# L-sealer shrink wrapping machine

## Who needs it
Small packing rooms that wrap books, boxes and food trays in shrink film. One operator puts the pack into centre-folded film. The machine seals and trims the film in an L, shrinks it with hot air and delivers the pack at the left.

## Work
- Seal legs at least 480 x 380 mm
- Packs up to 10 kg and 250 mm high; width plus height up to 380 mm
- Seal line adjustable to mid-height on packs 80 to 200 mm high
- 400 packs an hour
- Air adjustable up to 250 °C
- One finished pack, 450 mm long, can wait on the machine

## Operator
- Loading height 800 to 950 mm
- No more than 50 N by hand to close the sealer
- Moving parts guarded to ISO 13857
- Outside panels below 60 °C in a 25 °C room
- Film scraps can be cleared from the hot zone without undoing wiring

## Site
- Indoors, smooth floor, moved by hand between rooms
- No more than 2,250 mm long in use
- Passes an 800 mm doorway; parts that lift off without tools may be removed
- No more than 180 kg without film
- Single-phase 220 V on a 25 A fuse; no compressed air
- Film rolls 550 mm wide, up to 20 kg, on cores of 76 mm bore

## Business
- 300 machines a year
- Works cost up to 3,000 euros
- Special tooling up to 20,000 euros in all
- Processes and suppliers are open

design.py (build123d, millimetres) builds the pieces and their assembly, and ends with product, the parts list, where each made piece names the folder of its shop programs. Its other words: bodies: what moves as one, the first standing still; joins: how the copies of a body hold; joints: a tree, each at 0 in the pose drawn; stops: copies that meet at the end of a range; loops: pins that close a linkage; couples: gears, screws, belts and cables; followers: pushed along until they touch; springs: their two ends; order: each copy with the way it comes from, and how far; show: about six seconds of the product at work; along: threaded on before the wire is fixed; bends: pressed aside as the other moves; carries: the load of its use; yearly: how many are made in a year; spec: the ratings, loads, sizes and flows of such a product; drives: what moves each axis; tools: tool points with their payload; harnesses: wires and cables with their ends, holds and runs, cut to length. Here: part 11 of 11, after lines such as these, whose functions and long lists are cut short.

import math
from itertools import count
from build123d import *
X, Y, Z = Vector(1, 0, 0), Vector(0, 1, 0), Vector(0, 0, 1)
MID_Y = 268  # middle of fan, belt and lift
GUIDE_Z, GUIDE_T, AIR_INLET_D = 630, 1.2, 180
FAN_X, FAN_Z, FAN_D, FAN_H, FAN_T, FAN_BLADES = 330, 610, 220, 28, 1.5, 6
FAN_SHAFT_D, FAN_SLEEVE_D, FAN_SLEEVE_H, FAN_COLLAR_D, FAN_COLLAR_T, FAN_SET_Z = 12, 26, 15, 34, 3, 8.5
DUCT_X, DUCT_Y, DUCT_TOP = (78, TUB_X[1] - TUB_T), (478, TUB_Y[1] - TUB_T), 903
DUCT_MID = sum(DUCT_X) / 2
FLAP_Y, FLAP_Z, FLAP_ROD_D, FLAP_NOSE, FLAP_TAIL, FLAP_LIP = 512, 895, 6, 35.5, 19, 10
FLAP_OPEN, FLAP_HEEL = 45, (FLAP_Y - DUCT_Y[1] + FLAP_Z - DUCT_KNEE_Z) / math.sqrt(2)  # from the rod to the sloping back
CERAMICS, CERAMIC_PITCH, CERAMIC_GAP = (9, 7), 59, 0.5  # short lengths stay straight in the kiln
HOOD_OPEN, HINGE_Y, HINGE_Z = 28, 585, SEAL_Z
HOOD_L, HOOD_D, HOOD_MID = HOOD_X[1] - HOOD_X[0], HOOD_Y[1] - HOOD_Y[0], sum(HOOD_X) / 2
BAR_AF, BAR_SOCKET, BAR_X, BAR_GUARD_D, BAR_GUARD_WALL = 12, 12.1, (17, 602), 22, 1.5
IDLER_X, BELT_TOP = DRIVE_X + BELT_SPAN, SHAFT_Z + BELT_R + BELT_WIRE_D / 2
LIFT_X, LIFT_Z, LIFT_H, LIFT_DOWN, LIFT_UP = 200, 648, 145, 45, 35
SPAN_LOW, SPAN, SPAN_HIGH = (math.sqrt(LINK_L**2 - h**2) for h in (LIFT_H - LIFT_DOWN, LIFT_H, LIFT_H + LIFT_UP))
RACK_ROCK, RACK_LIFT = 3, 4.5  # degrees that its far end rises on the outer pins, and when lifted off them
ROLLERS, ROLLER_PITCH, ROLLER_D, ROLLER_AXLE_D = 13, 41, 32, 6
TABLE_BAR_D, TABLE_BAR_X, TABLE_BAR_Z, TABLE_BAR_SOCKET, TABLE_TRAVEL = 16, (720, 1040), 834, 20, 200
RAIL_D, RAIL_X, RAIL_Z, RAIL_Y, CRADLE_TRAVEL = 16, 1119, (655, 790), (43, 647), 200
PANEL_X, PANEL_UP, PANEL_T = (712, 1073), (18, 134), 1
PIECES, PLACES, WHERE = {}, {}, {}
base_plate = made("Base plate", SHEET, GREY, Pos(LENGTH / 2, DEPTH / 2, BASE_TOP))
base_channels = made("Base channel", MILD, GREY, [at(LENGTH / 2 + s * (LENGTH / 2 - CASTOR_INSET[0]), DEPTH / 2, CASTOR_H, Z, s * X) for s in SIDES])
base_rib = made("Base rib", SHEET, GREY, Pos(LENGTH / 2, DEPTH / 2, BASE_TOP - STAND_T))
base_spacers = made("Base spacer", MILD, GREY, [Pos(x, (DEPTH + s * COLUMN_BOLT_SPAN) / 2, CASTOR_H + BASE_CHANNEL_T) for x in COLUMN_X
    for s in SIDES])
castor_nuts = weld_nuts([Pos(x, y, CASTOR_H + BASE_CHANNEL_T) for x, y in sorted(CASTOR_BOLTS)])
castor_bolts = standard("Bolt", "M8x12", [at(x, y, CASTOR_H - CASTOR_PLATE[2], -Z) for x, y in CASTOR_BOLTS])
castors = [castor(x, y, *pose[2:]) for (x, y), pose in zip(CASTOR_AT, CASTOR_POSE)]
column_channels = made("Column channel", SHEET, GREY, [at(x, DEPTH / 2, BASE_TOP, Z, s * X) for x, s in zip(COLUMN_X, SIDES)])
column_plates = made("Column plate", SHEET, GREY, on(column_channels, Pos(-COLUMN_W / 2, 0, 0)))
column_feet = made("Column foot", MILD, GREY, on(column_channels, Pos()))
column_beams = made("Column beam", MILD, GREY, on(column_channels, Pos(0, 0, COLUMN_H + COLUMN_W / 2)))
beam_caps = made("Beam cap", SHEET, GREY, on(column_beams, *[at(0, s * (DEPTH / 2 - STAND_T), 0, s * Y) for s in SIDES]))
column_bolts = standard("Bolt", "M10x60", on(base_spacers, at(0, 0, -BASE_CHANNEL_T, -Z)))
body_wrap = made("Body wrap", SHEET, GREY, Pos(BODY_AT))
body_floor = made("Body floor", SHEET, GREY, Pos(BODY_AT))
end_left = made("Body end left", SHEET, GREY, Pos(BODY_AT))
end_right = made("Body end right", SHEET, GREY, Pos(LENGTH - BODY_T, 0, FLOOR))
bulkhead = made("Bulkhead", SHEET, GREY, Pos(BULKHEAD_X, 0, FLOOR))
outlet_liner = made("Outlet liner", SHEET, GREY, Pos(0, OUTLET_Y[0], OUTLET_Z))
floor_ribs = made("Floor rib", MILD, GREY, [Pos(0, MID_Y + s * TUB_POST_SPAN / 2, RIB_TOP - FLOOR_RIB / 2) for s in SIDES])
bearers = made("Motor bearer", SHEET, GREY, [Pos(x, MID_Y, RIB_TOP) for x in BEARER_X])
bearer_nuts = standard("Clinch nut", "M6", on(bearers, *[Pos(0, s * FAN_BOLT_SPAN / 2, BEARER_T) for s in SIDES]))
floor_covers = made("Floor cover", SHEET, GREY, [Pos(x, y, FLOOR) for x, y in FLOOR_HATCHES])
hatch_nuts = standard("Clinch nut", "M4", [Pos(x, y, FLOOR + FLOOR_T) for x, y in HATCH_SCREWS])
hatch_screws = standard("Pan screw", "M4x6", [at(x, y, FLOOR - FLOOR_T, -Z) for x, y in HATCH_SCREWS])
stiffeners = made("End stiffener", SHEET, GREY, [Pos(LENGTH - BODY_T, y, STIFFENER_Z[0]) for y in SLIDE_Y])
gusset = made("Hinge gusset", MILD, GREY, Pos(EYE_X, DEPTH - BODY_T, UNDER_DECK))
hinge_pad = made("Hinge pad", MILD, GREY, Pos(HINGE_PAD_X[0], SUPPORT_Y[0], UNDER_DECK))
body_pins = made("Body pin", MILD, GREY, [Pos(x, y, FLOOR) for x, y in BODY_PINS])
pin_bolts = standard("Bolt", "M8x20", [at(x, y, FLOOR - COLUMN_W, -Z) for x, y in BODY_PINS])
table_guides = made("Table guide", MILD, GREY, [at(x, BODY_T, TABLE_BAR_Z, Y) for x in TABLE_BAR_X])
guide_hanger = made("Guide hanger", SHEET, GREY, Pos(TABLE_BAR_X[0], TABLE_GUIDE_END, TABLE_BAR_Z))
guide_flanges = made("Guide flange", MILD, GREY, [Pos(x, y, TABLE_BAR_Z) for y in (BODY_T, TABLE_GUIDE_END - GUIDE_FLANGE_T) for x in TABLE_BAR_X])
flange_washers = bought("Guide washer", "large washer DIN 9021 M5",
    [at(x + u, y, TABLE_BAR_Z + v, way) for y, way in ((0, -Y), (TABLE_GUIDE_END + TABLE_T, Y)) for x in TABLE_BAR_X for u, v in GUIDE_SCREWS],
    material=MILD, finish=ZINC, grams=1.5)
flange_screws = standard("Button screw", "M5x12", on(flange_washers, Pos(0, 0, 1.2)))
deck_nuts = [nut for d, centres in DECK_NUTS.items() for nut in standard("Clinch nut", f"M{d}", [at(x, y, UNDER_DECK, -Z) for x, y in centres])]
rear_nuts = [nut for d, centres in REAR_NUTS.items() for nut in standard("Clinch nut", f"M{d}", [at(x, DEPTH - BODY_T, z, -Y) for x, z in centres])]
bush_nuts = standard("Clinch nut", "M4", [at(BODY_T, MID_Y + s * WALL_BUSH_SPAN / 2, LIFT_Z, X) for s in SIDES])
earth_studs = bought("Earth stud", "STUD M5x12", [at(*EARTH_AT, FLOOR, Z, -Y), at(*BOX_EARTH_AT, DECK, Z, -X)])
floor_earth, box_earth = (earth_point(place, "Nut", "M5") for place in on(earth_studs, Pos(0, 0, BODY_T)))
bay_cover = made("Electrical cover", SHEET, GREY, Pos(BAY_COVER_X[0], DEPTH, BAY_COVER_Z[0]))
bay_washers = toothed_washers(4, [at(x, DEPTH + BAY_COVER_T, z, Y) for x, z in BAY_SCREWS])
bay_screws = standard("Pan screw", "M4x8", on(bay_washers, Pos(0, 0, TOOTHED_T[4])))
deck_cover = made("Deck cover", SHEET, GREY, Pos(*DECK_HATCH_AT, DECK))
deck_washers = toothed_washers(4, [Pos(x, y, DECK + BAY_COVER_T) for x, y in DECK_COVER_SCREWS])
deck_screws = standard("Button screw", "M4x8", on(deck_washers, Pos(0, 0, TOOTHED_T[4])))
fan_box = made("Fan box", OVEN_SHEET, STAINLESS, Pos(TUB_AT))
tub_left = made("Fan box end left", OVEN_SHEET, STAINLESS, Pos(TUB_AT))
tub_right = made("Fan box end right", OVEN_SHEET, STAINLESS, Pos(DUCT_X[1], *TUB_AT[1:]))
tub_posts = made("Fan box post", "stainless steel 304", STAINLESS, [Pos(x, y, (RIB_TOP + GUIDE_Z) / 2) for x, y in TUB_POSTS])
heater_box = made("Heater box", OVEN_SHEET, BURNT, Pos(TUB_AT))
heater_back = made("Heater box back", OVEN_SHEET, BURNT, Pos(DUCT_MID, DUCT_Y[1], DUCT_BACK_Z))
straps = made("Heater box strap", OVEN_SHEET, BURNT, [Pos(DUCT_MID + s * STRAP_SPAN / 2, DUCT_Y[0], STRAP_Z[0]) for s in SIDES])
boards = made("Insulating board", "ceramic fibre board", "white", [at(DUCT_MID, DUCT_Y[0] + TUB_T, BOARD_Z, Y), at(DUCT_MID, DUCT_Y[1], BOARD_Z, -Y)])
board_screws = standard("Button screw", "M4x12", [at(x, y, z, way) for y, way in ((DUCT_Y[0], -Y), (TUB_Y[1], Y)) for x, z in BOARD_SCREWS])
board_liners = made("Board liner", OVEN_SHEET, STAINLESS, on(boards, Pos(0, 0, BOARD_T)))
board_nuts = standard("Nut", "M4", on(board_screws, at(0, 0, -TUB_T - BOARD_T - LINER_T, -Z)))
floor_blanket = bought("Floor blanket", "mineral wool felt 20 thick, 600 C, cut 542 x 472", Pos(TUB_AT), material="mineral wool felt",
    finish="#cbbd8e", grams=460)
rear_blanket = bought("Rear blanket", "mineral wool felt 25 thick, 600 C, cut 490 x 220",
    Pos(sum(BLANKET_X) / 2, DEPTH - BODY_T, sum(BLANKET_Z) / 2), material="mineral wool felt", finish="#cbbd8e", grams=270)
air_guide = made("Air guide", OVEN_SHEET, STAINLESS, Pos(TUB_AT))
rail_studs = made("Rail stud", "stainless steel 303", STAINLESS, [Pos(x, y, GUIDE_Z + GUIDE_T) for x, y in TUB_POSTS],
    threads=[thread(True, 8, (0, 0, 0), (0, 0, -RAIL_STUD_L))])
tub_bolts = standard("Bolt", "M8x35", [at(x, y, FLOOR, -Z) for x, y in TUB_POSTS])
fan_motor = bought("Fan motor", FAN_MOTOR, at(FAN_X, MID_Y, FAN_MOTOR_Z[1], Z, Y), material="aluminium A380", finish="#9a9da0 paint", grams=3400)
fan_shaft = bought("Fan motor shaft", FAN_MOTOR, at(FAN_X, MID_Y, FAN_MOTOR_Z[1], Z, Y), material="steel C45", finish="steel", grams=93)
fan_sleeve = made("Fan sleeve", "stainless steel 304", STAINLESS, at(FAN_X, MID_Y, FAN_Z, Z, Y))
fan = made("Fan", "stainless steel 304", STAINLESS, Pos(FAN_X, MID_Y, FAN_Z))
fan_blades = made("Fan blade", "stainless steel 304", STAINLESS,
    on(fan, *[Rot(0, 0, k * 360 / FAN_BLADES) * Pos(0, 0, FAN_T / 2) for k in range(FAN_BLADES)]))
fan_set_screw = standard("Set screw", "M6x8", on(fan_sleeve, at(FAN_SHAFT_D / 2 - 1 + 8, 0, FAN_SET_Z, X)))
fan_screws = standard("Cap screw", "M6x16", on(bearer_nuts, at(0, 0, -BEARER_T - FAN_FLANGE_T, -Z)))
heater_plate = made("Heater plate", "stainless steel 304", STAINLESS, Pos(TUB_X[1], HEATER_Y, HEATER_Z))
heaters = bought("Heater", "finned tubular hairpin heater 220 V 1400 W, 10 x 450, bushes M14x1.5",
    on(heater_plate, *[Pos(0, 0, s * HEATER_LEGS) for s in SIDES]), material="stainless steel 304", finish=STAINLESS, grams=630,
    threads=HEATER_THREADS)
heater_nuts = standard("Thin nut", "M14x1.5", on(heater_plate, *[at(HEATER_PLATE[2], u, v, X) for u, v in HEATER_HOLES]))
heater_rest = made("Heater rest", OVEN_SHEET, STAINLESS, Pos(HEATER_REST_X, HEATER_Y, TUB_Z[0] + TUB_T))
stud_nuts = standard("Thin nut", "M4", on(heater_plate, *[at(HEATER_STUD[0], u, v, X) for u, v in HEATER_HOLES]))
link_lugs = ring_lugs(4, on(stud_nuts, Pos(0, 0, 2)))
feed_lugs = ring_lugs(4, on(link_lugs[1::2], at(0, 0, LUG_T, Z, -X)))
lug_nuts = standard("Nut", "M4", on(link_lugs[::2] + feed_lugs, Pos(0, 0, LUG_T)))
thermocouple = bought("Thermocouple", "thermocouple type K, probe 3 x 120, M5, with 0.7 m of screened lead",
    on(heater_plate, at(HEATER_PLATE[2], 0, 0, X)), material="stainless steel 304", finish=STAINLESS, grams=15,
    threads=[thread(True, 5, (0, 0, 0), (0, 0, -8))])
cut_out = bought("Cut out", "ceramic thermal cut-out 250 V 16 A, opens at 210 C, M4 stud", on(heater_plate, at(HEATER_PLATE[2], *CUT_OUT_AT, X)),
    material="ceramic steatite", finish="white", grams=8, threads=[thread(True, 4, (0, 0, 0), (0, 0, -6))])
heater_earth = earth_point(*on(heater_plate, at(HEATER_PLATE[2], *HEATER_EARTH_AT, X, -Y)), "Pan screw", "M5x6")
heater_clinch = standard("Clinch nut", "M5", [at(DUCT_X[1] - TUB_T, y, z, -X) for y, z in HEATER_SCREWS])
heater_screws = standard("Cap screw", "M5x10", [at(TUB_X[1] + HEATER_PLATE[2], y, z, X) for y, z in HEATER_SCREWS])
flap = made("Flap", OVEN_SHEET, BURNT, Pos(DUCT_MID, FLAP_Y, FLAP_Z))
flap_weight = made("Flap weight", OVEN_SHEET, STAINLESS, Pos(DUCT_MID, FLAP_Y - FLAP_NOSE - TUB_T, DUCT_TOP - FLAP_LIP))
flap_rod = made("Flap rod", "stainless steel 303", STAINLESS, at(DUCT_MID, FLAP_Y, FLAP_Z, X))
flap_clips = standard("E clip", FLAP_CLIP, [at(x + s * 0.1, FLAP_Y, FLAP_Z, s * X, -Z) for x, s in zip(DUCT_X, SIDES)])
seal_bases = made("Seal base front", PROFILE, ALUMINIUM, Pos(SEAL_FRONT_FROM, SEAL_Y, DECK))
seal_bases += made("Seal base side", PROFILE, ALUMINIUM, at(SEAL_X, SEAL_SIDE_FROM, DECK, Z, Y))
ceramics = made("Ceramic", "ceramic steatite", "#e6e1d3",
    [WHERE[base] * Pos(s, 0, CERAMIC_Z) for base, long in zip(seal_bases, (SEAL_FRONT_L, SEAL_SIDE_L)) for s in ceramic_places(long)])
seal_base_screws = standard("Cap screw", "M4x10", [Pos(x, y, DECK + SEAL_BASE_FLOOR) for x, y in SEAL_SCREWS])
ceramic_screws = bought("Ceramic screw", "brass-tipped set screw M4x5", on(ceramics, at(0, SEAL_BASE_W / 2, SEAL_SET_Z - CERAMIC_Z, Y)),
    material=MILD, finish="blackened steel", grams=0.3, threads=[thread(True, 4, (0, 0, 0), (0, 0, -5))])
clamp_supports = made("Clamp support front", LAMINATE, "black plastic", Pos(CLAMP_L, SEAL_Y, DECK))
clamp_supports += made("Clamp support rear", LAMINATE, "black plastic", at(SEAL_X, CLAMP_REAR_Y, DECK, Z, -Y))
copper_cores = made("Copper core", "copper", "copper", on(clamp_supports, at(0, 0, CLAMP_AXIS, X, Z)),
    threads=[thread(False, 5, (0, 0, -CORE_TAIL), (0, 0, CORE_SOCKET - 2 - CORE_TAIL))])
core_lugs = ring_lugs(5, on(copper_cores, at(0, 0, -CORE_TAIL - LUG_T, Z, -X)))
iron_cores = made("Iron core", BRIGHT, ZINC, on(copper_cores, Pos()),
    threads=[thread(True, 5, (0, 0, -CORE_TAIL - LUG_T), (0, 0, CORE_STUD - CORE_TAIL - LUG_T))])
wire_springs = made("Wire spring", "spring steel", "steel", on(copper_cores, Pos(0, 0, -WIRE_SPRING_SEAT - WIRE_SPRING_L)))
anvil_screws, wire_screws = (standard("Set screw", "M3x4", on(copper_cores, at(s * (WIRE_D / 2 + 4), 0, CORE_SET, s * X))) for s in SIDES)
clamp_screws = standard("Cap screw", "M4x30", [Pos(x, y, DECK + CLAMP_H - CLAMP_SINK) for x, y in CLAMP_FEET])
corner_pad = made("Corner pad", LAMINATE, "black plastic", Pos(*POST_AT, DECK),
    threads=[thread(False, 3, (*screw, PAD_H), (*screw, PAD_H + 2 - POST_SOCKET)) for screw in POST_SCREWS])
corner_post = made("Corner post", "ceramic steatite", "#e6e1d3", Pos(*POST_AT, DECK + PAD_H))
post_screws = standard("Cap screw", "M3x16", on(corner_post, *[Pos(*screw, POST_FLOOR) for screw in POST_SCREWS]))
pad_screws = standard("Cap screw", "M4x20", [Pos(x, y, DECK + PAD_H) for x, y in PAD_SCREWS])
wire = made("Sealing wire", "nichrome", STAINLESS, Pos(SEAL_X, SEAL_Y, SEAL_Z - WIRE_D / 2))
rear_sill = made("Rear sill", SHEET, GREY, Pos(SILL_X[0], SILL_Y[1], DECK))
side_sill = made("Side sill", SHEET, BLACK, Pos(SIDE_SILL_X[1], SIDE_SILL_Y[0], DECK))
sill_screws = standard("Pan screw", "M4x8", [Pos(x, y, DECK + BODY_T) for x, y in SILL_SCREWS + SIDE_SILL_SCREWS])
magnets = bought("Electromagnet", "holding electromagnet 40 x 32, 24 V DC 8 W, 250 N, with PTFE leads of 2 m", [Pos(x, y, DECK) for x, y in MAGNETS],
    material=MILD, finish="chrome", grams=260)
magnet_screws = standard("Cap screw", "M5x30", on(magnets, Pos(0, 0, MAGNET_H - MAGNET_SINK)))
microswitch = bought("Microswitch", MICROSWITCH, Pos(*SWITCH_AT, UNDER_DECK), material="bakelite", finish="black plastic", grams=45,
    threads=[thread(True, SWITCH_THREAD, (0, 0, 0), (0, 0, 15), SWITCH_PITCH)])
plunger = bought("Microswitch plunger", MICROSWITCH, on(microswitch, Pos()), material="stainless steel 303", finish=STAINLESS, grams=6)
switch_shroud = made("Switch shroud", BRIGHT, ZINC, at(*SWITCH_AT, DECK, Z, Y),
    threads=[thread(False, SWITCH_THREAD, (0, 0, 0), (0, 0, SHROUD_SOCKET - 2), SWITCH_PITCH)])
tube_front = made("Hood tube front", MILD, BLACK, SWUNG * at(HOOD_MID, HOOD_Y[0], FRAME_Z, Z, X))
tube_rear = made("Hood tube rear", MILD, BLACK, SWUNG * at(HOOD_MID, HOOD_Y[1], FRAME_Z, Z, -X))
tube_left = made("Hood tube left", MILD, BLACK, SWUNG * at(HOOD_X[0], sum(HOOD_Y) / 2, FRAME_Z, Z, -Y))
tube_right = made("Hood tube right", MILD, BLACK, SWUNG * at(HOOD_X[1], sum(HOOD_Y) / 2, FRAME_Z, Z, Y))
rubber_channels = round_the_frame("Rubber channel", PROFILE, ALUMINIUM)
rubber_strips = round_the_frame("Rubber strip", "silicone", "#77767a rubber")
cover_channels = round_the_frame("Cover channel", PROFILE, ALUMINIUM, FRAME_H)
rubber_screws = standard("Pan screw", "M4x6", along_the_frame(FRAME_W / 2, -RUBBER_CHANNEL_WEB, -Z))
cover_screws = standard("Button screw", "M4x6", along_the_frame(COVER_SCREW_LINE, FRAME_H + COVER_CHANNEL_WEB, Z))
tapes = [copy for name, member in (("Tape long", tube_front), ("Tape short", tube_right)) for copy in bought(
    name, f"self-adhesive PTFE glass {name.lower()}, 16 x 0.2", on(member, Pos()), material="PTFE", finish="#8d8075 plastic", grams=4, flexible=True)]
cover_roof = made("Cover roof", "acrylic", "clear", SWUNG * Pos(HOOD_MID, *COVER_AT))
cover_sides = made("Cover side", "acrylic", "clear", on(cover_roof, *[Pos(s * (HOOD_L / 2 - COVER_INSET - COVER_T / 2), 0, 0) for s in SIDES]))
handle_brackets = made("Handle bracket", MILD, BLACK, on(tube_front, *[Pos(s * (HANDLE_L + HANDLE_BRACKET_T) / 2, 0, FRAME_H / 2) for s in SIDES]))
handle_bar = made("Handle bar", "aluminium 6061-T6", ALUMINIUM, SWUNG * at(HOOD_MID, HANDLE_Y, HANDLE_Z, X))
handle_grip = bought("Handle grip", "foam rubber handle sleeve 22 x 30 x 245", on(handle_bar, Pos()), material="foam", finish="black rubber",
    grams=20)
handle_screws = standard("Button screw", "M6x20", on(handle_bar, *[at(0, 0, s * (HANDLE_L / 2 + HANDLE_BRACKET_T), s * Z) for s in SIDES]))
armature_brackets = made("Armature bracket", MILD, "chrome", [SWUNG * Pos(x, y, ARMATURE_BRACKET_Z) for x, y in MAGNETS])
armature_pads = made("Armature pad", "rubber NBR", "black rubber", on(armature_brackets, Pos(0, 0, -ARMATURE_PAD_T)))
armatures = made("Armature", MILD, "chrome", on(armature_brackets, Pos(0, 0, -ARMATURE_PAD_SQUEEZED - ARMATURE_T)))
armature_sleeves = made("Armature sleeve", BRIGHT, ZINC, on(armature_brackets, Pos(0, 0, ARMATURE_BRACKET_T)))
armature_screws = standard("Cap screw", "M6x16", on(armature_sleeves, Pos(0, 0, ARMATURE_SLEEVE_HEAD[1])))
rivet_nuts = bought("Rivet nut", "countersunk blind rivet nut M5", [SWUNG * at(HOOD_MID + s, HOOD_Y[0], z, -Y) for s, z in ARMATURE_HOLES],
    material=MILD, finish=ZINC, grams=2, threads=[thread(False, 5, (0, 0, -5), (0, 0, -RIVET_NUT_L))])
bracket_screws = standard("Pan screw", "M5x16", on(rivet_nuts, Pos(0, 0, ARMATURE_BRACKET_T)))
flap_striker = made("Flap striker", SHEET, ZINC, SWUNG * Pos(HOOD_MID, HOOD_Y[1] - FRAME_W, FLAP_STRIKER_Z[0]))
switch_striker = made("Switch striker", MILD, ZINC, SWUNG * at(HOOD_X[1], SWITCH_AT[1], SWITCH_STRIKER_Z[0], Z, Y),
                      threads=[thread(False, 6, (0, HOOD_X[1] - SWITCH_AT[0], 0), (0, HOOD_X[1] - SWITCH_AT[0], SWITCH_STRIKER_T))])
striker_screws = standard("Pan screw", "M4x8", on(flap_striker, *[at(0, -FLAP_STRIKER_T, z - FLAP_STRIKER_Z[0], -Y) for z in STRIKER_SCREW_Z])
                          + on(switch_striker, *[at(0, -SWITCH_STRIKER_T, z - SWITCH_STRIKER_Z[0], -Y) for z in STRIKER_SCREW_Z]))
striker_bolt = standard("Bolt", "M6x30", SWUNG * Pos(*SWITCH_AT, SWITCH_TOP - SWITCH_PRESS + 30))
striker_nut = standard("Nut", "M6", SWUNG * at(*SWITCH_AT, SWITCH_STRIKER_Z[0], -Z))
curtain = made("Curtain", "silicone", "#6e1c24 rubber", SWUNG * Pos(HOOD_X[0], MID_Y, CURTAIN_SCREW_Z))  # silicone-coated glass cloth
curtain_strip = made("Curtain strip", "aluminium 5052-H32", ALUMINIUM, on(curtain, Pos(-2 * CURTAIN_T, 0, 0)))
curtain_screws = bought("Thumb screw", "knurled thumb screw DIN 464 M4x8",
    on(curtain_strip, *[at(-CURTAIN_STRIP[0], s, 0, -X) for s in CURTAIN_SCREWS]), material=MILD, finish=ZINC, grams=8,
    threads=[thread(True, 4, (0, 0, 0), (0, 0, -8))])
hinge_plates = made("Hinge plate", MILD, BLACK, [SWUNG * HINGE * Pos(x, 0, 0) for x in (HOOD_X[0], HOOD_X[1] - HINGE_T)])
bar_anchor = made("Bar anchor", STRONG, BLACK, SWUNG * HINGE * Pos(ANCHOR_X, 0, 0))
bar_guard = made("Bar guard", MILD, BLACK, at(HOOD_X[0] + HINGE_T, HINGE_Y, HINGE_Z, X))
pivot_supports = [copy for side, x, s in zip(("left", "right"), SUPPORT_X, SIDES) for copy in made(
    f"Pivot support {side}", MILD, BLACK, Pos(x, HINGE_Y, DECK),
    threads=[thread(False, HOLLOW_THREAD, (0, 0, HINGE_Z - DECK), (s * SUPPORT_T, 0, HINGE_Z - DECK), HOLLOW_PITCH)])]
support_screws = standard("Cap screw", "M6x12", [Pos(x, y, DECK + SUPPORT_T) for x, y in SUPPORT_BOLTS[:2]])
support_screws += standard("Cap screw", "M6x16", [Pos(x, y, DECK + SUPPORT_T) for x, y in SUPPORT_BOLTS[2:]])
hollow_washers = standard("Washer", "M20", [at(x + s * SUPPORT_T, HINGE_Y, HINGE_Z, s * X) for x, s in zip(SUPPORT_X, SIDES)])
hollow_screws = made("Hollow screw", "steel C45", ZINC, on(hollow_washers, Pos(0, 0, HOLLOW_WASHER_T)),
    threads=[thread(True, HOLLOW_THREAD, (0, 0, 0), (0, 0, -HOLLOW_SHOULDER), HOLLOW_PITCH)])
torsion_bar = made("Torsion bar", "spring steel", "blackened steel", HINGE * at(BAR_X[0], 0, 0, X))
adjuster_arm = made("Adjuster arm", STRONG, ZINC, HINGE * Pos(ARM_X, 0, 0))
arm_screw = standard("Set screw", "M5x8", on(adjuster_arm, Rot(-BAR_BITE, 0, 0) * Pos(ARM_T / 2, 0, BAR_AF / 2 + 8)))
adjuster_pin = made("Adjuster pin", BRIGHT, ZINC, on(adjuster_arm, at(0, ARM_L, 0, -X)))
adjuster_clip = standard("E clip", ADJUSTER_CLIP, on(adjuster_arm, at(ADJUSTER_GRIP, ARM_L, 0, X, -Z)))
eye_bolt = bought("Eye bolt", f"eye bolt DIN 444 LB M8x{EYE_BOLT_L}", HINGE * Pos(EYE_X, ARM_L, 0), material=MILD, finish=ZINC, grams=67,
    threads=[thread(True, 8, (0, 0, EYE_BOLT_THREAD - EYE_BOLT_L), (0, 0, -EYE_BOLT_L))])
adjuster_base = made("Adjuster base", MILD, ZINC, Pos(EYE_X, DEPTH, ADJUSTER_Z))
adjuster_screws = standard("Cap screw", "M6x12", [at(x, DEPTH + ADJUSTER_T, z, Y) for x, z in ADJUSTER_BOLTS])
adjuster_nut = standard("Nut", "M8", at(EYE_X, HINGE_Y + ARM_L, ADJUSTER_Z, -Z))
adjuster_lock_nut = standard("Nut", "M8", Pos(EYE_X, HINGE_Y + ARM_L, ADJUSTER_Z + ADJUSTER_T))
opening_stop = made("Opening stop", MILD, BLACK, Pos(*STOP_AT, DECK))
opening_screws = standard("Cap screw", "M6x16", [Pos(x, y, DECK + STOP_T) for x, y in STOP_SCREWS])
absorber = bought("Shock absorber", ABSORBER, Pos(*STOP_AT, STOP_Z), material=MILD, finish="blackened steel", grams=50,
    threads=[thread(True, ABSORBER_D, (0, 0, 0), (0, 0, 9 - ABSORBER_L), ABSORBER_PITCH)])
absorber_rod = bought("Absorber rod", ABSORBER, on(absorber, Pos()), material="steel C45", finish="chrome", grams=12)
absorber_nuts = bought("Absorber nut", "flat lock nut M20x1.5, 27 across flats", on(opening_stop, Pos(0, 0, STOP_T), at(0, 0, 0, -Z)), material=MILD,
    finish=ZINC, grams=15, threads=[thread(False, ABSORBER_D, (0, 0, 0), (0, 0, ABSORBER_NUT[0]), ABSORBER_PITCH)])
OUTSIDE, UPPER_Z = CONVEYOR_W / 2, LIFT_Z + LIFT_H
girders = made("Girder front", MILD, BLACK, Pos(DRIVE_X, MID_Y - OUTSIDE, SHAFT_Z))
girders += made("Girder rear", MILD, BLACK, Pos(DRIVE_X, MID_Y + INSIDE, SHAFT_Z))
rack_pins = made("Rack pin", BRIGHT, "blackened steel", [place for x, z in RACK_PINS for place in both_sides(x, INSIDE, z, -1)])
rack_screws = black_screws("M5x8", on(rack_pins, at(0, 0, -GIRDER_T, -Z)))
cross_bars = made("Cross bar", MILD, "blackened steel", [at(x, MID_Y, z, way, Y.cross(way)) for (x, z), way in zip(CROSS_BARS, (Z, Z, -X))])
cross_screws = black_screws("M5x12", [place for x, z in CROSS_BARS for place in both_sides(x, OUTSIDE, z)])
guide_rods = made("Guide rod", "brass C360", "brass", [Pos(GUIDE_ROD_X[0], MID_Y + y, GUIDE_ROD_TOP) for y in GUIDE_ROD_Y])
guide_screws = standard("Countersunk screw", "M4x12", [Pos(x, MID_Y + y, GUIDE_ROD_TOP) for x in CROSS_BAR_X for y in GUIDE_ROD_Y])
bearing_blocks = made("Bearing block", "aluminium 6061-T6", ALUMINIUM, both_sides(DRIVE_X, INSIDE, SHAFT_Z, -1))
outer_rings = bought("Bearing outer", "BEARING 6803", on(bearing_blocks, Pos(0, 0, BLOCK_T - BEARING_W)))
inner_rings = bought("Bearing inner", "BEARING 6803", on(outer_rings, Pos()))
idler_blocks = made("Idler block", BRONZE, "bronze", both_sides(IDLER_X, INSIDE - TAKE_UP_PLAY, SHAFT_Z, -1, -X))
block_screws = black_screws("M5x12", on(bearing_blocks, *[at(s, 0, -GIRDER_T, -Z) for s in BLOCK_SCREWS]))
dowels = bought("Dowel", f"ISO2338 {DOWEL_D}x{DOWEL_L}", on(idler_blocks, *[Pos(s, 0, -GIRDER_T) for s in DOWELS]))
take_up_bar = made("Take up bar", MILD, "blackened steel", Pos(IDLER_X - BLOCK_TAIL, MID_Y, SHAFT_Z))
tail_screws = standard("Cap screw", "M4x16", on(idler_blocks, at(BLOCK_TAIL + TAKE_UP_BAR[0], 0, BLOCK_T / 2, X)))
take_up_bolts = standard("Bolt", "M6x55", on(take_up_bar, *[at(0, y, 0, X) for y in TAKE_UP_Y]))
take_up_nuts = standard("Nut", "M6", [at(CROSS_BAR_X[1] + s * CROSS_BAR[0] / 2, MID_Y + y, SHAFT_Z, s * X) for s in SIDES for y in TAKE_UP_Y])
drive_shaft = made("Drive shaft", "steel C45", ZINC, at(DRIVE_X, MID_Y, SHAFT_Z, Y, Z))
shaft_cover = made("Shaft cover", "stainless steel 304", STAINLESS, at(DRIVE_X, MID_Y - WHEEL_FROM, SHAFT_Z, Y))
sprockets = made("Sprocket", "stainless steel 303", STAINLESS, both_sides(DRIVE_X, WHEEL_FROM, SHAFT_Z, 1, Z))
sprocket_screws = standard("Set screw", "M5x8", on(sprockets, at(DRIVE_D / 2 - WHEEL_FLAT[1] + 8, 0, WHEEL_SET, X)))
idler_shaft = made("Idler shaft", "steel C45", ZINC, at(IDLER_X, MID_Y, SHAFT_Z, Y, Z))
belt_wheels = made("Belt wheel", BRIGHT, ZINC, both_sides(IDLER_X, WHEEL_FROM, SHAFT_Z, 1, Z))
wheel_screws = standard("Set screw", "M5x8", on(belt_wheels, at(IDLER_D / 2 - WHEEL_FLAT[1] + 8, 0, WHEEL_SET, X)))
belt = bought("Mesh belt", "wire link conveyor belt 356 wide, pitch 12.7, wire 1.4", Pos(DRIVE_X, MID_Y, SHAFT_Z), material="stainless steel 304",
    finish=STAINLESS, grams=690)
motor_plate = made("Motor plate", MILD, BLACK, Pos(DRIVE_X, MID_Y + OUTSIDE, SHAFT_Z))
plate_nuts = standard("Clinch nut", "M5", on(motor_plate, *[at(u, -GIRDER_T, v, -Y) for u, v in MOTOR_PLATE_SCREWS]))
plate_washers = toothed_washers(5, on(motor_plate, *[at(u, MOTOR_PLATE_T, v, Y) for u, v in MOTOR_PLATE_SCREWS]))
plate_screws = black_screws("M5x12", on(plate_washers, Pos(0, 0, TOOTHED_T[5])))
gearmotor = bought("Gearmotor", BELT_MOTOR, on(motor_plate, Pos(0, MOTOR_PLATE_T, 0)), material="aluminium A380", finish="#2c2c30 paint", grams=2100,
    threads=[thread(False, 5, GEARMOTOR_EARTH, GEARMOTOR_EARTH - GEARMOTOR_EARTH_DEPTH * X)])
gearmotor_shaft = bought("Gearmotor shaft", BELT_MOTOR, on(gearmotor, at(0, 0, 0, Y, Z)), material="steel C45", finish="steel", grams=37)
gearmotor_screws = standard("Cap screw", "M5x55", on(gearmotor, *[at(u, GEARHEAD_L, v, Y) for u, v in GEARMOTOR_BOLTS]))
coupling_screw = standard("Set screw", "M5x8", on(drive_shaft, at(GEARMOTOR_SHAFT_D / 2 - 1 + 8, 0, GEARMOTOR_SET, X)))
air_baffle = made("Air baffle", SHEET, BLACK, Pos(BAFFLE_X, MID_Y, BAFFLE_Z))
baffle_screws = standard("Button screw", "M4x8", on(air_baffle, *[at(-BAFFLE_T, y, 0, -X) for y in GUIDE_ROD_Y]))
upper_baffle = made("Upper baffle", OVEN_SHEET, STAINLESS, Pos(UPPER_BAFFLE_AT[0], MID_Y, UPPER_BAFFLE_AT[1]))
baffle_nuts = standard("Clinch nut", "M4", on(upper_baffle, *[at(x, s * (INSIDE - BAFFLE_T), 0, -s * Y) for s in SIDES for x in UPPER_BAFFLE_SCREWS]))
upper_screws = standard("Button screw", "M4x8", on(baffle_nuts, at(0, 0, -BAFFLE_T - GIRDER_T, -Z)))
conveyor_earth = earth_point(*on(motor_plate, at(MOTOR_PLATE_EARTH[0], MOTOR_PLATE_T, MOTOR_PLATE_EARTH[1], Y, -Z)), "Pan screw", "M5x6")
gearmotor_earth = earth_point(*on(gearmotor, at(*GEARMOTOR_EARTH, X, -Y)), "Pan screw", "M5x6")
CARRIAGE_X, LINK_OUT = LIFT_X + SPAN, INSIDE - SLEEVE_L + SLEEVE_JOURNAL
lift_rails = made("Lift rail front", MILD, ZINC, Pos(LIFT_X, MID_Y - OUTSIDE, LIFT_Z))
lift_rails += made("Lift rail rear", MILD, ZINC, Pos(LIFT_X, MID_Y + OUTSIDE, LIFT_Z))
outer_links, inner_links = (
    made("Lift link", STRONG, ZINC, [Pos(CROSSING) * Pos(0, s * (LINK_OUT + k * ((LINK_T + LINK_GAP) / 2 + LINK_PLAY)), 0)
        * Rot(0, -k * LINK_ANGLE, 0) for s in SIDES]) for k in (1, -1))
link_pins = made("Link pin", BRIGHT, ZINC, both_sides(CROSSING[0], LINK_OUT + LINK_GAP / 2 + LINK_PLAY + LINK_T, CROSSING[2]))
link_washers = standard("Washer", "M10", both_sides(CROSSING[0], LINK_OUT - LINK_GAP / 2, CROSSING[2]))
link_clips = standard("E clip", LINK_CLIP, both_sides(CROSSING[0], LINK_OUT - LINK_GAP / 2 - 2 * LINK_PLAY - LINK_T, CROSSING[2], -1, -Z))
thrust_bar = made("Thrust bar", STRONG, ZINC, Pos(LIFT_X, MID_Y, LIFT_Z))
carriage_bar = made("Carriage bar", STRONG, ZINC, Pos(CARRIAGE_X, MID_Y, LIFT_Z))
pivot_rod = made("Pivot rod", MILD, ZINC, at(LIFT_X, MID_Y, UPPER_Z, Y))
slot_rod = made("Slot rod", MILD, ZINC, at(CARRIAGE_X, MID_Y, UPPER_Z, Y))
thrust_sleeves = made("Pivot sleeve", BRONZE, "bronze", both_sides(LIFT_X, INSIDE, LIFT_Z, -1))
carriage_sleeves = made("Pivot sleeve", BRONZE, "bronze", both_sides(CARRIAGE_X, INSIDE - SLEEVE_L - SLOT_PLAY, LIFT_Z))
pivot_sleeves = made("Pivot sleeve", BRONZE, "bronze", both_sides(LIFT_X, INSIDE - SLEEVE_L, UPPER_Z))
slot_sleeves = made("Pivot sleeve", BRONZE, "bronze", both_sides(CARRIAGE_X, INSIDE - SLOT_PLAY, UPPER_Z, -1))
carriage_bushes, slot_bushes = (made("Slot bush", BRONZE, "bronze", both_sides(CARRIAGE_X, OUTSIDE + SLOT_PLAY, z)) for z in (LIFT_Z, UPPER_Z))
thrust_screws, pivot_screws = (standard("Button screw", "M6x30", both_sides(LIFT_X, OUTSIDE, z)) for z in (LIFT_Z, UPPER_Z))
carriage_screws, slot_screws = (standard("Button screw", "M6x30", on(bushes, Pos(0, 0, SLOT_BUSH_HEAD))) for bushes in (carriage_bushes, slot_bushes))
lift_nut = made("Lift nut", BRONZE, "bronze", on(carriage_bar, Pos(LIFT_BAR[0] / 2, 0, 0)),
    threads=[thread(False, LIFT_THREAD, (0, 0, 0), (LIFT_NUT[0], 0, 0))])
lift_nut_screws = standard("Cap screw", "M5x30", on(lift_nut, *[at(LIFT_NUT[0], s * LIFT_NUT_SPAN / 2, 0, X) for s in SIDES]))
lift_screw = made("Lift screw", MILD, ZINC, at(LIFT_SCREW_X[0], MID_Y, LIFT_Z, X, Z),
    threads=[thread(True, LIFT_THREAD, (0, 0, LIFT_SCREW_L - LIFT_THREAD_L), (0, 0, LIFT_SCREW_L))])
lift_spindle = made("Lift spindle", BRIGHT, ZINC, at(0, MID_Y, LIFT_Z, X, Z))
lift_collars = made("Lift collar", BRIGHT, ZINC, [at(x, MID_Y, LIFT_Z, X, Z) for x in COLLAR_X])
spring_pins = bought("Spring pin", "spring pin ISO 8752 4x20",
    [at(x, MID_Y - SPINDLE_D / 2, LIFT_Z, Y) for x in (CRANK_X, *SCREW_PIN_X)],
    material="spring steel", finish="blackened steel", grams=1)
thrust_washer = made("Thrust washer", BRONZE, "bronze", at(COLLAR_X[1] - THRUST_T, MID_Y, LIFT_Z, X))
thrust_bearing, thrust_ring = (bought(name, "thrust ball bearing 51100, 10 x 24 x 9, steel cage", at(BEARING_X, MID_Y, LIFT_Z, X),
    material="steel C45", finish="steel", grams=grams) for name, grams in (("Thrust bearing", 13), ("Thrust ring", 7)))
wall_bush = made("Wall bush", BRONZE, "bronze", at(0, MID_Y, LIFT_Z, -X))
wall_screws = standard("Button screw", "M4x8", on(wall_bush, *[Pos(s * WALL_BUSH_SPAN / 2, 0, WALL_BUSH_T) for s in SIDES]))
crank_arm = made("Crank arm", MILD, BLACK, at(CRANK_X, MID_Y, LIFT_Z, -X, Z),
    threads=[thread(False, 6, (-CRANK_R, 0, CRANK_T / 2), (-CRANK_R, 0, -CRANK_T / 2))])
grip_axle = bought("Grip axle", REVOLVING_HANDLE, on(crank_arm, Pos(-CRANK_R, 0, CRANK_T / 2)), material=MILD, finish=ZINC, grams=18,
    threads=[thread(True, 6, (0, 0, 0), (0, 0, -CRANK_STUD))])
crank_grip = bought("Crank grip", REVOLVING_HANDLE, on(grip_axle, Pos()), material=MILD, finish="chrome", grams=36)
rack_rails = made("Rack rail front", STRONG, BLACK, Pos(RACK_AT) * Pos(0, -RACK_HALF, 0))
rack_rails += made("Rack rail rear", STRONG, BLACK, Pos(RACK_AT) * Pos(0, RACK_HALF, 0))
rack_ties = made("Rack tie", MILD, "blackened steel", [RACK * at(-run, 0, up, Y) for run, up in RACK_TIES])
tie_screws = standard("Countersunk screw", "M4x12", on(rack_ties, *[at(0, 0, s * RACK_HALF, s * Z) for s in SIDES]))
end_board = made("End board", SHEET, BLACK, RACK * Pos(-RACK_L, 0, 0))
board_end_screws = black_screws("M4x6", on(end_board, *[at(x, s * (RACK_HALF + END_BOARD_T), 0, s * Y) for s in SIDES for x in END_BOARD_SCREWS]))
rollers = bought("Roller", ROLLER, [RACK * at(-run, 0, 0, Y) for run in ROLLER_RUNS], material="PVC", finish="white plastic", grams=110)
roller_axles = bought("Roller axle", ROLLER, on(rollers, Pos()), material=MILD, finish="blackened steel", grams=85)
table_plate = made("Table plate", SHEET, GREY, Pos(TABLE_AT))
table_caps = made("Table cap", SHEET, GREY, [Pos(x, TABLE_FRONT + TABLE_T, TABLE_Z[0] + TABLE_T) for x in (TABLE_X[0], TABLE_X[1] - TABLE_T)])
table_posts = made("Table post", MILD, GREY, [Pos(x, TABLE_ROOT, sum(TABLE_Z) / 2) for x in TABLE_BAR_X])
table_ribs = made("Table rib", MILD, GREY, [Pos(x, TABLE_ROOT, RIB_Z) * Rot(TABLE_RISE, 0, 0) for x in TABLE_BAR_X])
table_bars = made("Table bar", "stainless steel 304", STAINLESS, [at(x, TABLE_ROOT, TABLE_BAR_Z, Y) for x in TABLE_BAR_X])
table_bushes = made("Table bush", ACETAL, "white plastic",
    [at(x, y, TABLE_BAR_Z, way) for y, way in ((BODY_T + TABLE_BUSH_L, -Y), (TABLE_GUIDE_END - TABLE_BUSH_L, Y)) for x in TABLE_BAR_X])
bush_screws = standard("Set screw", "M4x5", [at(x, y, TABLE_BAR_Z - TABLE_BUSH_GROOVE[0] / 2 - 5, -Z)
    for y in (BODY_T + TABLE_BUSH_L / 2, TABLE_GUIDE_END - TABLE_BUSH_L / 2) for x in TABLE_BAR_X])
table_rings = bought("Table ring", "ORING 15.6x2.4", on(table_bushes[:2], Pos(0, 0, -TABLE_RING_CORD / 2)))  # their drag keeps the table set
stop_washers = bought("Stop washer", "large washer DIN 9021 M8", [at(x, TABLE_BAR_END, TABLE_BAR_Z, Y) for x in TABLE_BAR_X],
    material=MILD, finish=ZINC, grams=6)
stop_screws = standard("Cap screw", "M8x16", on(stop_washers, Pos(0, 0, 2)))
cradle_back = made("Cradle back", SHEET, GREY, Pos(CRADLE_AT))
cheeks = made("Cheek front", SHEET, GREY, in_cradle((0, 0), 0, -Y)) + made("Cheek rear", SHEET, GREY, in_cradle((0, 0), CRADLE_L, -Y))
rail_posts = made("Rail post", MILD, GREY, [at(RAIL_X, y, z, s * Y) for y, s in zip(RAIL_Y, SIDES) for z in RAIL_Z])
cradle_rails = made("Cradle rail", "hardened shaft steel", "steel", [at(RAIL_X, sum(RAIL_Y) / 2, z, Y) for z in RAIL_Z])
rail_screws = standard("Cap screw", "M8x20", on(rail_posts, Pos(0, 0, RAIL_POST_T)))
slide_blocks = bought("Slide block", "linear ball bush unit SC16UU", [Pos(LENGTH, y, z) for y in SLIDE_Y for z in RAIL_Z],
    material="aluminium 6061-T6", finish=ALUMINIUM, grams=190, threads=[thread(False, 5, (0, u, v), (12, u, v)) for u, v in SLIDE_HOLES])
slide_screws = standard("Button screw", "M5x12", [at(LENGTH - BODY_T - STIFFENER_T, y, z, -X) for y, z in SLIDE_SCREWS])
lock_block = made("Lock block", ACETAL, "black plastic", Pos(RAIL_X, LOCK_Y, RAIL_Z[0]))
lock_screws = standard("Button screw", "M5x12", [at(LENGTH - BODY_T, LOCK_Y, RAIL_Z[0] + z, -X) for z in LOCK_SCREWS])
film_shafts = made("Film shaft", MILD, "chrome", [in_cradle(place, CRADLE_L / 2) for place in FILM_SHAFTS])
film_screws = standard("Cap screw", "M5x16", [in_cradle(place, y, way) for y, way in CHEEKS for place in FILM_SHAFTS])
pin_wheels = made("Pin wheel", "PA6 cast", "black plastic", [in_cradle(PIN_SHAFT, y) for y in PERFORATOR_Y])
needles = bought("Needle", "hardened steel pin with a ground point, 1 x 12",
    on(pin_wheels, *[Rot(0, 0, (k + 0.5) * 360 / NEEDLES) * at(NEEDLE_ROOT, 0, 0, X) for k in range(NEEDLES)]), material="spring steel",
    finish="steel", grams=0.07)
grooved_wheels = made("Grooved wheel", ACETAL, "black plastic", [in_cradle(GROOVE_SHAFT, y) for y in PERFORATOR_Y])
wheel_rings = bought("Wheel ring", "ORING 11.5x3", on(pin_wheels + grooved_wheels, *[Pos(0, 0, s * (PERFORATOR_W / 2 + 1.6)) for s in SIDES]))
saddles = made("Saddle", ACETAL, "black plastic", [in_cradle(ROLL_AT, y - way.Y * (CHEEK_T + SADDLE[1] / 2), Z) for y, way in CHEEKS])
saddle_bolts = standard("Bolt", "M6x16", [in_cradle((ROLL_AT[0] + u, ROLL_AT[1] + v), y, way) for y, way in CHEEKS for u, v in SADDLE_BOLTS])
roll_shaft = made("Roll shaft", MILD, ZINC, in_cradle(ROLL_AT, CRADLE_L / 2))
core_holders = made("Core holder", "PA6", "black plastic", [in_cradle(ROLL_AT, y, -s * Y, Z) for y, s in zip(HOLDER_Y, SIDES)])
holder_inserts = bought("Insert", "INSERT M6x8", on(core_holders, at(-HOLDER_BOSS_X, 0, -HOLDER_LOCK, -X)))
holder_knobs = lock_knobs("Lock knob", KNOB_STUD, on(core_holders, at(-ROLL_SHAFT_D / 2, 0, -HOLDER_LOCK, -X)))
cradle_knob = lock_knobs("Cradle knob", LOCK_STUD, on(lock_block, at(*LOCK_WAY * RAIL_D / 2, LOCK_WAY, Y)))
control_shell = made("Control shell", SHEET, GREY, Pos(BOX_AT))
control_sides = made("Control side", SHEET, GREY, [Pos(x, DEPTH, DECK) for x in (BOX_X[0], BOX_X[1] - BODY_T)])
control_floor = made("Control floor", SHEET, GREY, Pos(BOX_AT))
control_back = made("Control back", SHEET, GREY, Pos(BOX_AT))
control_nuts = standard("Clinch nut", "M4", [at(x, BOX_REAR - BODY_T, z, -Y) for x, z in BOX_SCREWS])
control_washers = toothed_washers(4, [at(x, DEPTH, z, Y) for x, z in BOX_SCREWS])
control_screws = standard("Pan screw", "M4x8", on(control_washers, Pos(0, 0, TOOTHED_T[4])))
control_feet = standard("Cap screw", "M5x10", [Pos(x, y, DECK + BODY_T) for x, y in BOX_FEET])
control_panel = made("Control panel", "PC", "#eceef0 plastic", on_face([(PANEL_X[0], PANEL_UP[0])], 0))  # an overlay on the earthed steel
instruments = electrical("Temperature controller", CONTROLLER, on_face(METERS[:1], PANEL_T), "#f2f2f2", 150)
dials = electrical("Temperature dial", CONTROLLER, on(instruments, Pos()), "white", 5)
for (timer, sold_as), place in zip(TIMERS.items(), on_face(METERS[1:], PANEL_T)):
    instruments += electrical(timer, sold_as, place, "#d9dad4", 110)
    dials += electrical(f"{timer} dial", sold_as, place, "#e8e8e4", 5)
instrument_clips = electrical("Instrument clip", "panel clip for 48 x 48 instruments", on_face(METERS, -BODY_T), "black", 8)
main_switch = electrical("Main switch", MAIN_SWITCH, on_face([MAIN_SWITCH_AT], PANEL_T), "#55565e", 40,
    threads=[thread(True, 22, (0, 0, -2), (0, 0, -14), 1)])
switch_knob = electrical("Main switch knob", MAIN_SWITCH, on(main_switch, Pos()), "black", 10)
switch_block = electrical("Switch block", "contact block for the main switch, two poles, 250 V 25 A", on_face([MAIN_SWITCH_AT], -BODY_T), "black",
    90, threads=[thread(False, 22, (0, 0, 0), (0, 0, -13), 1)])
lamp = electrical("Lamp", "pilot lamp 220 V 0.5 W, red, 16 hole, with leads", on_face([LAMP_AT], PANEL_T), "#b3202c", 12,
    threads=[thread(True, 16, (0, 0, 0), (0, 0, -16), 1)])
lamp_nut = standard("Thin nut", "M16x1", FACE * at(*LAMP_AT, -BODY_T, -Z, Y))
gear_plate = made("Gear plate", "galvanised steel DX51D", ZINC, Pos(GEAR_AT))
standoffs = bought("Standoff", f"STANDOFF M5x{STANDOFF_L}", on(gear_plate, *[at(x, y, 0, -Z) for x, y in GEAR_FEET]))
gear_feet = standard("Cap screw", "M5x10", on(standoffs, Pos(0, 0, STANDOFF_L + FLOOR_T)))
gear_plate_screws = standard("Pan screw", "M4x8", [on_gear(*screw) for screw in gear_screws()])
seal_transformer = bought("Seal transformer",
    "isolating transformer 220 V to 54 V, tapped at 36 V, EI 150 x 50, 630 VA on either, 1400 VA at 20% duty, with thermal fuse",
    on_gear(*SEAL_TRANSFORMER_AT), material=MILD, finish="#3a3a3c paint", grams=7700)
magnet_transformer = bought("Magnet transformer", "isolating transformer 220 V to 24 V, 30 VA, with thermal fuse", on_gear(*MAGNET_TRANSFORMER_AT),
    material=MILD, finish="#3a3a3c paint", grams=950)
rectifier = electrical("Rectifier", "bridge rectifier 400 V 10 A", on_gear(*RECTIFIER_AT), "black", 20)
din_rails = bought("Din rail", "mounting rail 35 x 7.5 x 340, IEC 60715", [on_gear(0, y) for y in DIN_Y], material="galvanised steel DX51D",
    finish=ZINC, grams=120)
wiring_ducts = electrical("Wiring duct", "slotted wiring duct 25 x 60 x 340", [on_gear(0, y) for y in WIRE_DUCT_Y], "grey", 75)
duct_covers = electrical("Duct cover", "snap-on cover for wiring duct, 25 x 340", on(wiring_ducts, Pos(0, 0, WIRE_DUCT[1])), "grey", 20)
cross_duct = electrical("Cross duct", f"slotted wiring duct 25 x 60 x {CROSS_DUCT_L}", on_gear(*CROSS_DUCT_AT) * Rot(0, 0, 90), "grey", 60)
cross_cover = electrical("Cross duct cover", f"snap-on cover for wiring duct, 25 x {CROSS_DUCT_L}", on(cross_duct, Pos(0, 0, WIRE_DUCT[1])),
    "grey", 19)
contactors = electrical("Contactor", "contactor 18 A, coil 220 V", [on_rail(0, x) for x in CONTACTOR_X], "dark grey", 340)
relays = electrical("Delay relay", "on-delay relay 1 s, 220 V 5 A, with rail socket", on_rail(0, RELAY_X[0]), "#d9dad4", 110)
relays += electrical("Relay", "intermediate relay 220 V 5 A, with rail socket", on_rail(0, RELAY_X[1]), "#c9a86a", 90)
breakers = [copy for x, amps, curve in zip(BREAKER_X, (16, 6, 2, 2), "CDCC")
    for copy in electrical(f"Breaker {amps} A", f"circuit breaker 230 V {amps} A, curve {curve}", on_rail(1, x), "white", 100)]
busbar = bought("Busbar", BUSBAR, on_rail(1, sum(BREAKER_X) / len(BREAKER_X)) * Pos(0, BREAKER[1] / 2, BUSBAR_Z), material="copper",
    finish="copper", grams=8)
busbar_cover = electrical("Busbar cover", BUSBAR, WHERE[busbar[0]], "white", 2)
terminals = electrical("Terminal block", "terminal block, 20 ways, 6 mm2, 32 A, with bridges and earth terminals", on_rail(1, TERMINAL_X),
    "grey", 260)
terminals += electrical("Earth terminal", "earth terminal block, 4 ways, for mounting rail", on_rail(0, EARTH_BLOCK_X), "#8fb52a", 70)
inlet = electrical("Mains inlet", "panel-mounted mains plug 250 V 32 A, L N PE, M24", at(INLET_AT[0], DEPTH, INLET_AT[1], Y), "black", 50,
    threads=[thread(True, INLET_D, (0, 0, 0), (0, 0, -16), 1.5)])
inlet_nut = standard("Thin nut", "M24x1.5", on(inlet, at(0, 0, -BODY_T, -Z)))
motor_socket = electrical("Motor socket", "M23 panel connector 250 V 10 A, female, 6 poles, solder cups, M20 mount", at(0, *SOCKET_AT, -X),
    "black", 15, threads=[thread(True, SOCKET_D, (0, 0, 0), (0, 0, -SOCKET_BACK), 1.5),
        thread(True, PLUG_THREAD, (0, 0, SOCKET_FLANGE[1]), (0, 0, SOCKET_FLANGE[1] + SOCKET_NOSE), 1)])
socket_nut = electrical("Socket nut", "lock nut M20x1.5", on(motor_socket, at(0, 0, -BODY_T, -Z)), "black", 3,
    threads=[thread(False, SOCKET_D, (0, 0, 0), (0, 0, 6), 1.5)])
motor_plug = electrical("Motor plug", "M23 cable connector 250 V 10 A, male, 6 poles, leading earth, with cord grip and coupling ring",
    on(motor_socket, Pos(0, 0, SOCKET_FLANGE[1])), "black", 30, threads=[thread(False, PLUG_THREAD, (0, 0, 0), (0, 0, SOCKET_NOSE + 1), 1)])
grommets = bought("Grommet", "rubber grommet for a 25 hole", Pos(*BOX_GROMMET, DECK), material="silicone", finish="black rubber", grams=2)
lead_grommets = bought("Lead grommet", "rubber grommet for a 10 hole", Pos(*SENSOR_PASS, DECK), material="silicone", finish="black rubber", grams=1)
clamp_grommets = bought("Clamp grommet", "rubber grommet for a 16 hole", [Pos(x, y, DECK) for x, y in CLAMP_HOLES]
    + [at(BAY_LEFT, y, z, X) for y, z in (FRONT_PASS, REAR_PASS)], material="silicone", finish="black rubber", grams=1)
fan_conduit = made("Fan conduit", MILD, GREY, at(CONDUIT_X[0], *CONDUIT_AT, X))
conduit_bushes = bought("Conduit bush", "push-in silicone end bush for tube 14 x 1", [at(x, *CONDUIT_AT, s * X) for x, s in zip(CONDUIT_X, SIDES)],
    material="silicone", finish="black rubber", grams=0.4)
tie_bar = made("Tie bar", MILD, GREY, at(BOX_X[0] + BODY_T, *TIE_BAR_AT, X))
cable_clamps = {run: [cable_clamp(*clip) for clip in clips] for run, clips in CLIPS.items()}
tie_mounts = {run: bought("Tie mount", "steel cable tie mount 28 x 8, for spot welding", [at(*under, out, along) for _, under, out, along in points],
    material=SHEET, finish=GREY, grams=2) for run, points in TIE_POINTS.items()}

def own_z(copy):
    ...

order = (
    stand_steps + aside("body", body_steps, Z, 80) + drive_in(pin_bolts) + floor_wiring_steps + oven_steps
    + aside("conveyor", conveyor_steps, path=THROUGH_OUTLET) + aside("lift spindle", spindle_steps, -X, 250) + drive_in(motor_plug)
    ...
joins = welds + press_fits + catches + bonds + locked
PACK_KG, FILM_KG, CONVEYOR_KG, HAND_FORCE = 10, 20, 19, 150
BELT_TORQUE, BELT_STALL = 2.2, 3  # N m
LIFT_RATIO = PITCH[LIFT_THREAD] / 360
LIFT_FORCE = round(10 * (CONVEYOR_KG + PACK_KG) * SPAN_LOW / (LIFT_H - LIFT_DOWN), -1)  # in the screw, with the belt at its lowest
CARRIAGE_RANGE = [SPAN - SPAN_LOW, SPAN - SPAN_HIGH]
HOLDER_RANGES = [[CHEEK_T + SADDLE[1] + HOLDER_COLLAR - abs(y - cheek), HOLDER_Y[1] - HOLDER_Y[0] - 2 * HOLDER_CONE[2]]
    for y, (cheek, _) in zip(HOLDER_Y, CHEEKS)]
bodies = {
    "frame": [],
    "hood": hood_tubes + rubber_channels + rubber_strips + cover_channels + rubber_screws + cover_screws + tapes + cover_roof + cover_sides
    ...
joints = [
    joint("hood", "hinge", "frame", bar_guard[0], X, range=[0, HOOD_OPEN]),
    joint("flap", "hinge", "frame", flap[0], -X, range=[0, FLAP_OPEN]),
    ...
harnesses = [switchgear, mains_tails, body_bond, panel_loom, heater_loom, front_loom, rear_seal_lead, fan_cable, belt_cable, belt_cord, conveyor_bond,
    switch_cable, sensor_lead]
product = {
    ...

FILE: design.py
    "pieces": PIECES,
    "bodies": bodies,
    "joins": joins,
    "joints": joints,
    "loops": [
        {"between": ["inner links", "carriage"], "at": [CARRIAGE_X, MID_Y, LIFT_Z], "axis": list(Y)},
        {"between": ["conveyor", "outer links"], "type": "slot", "at": [CARRIAGE_X, MID_Y, UPPER_Z], "axis": list(Y), "along": list(X)},
    ],
    "couples": [
        {"follows": "carriage", "drive": "lift crank", "ratio": LIFT_RATIO, "between": lift_nut + lift_screw},
        *[{"follows": "idler", "drive": "belt drive", "between": list(pair), "belt": belt[0]} for pair in zip(belt_wheels, sprockets)],
    ],
    "followers": [
        {"joint": "flap", "between": flap + flap_striker, "toward": -1},
        {"joint": "plunger", "between": plunger + striker_bolt, "toward": -1},
        {"joint": "absorber", "between": absorber_rod + bar_anchor, "toward": 1},
    ],
    "stops": [
        {"joint": "hood", "at": 0, "between": bar_anchor + absorber},
        {"joint": "hood", "at": HOOD_OPEN, "between": [armatures[0], magnets[0]]},
        {"joint": "flap", "at": 0, "between": flap + heater_box},
        {"joint": "flap", "at": FLAP_OPEN, "between": flap + heater_back},
        *[{"joint": "carriage", "at": end, "between": [carriage_bushes[0], lift_rails[0]]} for end in CARRIAGE_RANGE],
        {"joint": "rack", "at": 0, "between": [rack_rails[0], rack_pins[2]]},
        {"joint": "rack", "at": RACK_ROCK, "between": [rack_rails[0], bearing_blocks[0]]},
        {"joint": "table", "at": 0, "between": table_plate + body_wrap},
        {"joint": "table", "at": TABLE_TRAVEL, "between": [stop_washers[0], guide_hanger[0]]},
        {"joint": "cradle", "at": 0, "between": [rail_posts[0], slide_blocks[0]]},
        {"joint": "cradle", "at": CRADLE_TRAVEL, "between": [rail_posts[2], slide_blocks[2]]},
        *[{"joint": f"holder {k + 1}", "at": end, "between": [core_holders[k], other]}
            for k in range(2) for end, other in zip(HOLDER_RANGES[k], (saddles[k], core_holders[1 - k]))],
    ],
    "springs": [{"copy": torsion_bar[0], "from": ["frame", [BAR_X[0], HINGE_Y, HINGE_Z]], "to": ["hood", [BAR_X[1], HINGE_Y, HINGE_Z]]}],
    "bends": [[curtain[0], other] for other in belt + girders + guide_rods + upper_baffle]
    + [[soft, other] for soft in (tapes[0], rubber_strips[0]) for other in wire + corner_post + ceramics[:CERAMICS[0]]]
    + [[soft, other] for soft in (tapes[1], rubber_strips[3]) for other in wire + corner_post + ceramics[CERAMICS[0]:] + clamp_supports[1:]]
    + [[rubber_strips[1], other] for other in rear_sill + clamp_supports[1:]] + [[rubber_strips[2], other] for other in rear_sill + side_sill],
    "drives": [
        {"joint": "fan", "by": fan_motor + fan_shaft, "rated": 0.41, "peak": 0.7, "speed": 2800 * 6, "brake": False},
        {"joint": "belt drive", "by": gearmotor + gearmotor_shaft, "rated": BELT_TORQUE, "peak": BELT_STALL, "speed": 87 * 6, "brake": False},
    ],
    "tools": [{"on": guide_rods[1], "at": [HOOD_MID, MID_Y, BELT_TOP], "payload_kg": PACK_KG}],
    "harnesses": harnesses,
    "order": order,
    "show": [
        {"move": {"main switch": 90, "temperature": 40, "cradle lock": 360}, "seconds": 0.4},
        {"move": {"table": TABLE_TRAVEL / 2, "cradle": CRADLE_TRAVEL / 2, "lift crank": -2880}, "seconds": 1.3},  # set for the pack
        {"move": {"roll": -180, **{f"{kind} wheel {k}": -720 for kind in ("pin", "grooved") for k in (1, 2)}}, "seconds": 0.6},  # film drawn in
        {"move": {"hood": HOOD_OPEN}, "seconds": 0.9},  # seal
        {"move": {"fan": 2160}, "seconds": 1, "steady": True},  # shrink
        {"move": {"hood": 0}, "seconds": 0.8},
        {"move": {"belt drive": 720, **{f"roller {k + 1}": 720 for k in range(ROLLERS)}}, "seconds": 1.4, "steady": True},  # discharge
    ],
    "carries": [{"on": copies, "newtons": 10 * PACK_KG} for copies in (guide_rods, table_plate, rollers[ROLLERS // 2:])]
    + [{"on": core_holders, "newtons": 10 * FILM_KG}],
    "spec": {
        "size": [2025, 720, 1280],  # with the rack on and the hood open
        "grams": 135000,
        "volts": 220,
        "watts": 4200,
        "hot": {**{heater: 450 for heater in heaters}, wire[0]: 300},  # the wire only at the end of its pulse of a second
        "flows": [{"of": "air", "in": [FAN_X + FAN_SLEEVE_D, MID_Y, GUIDE_Z - 15], "out": [DUCT_MID, FLAP_Y - 21, DUCT_TOP - 12],
                   "open": {"hood": HOOD_OPEN}, "bore": 10}],  # between two fins
        "loads": [
            {"joint": "belt drive", "newton_metres": BELT_STALL},  # a jammed pack stalls the belt
            {"joint": "hood", "newtons": HAND_FORCE},
        ],
        "work": [{"drive": "lift crank", "by": "hand", "out": "carriage", "travel": round(SPAN_LOW - SPAN_HIGH), "newtons": LIFT_FORCE}],
        "mates": [[control_shell[0], name, list(WHERE[copy].position - own_z(copy) * PANEL_T), list(own_z(copy))]
                  for name, copy in (("22 hole", main_switch[0]), ("cutout 48", instruments[0]))],
    },
}
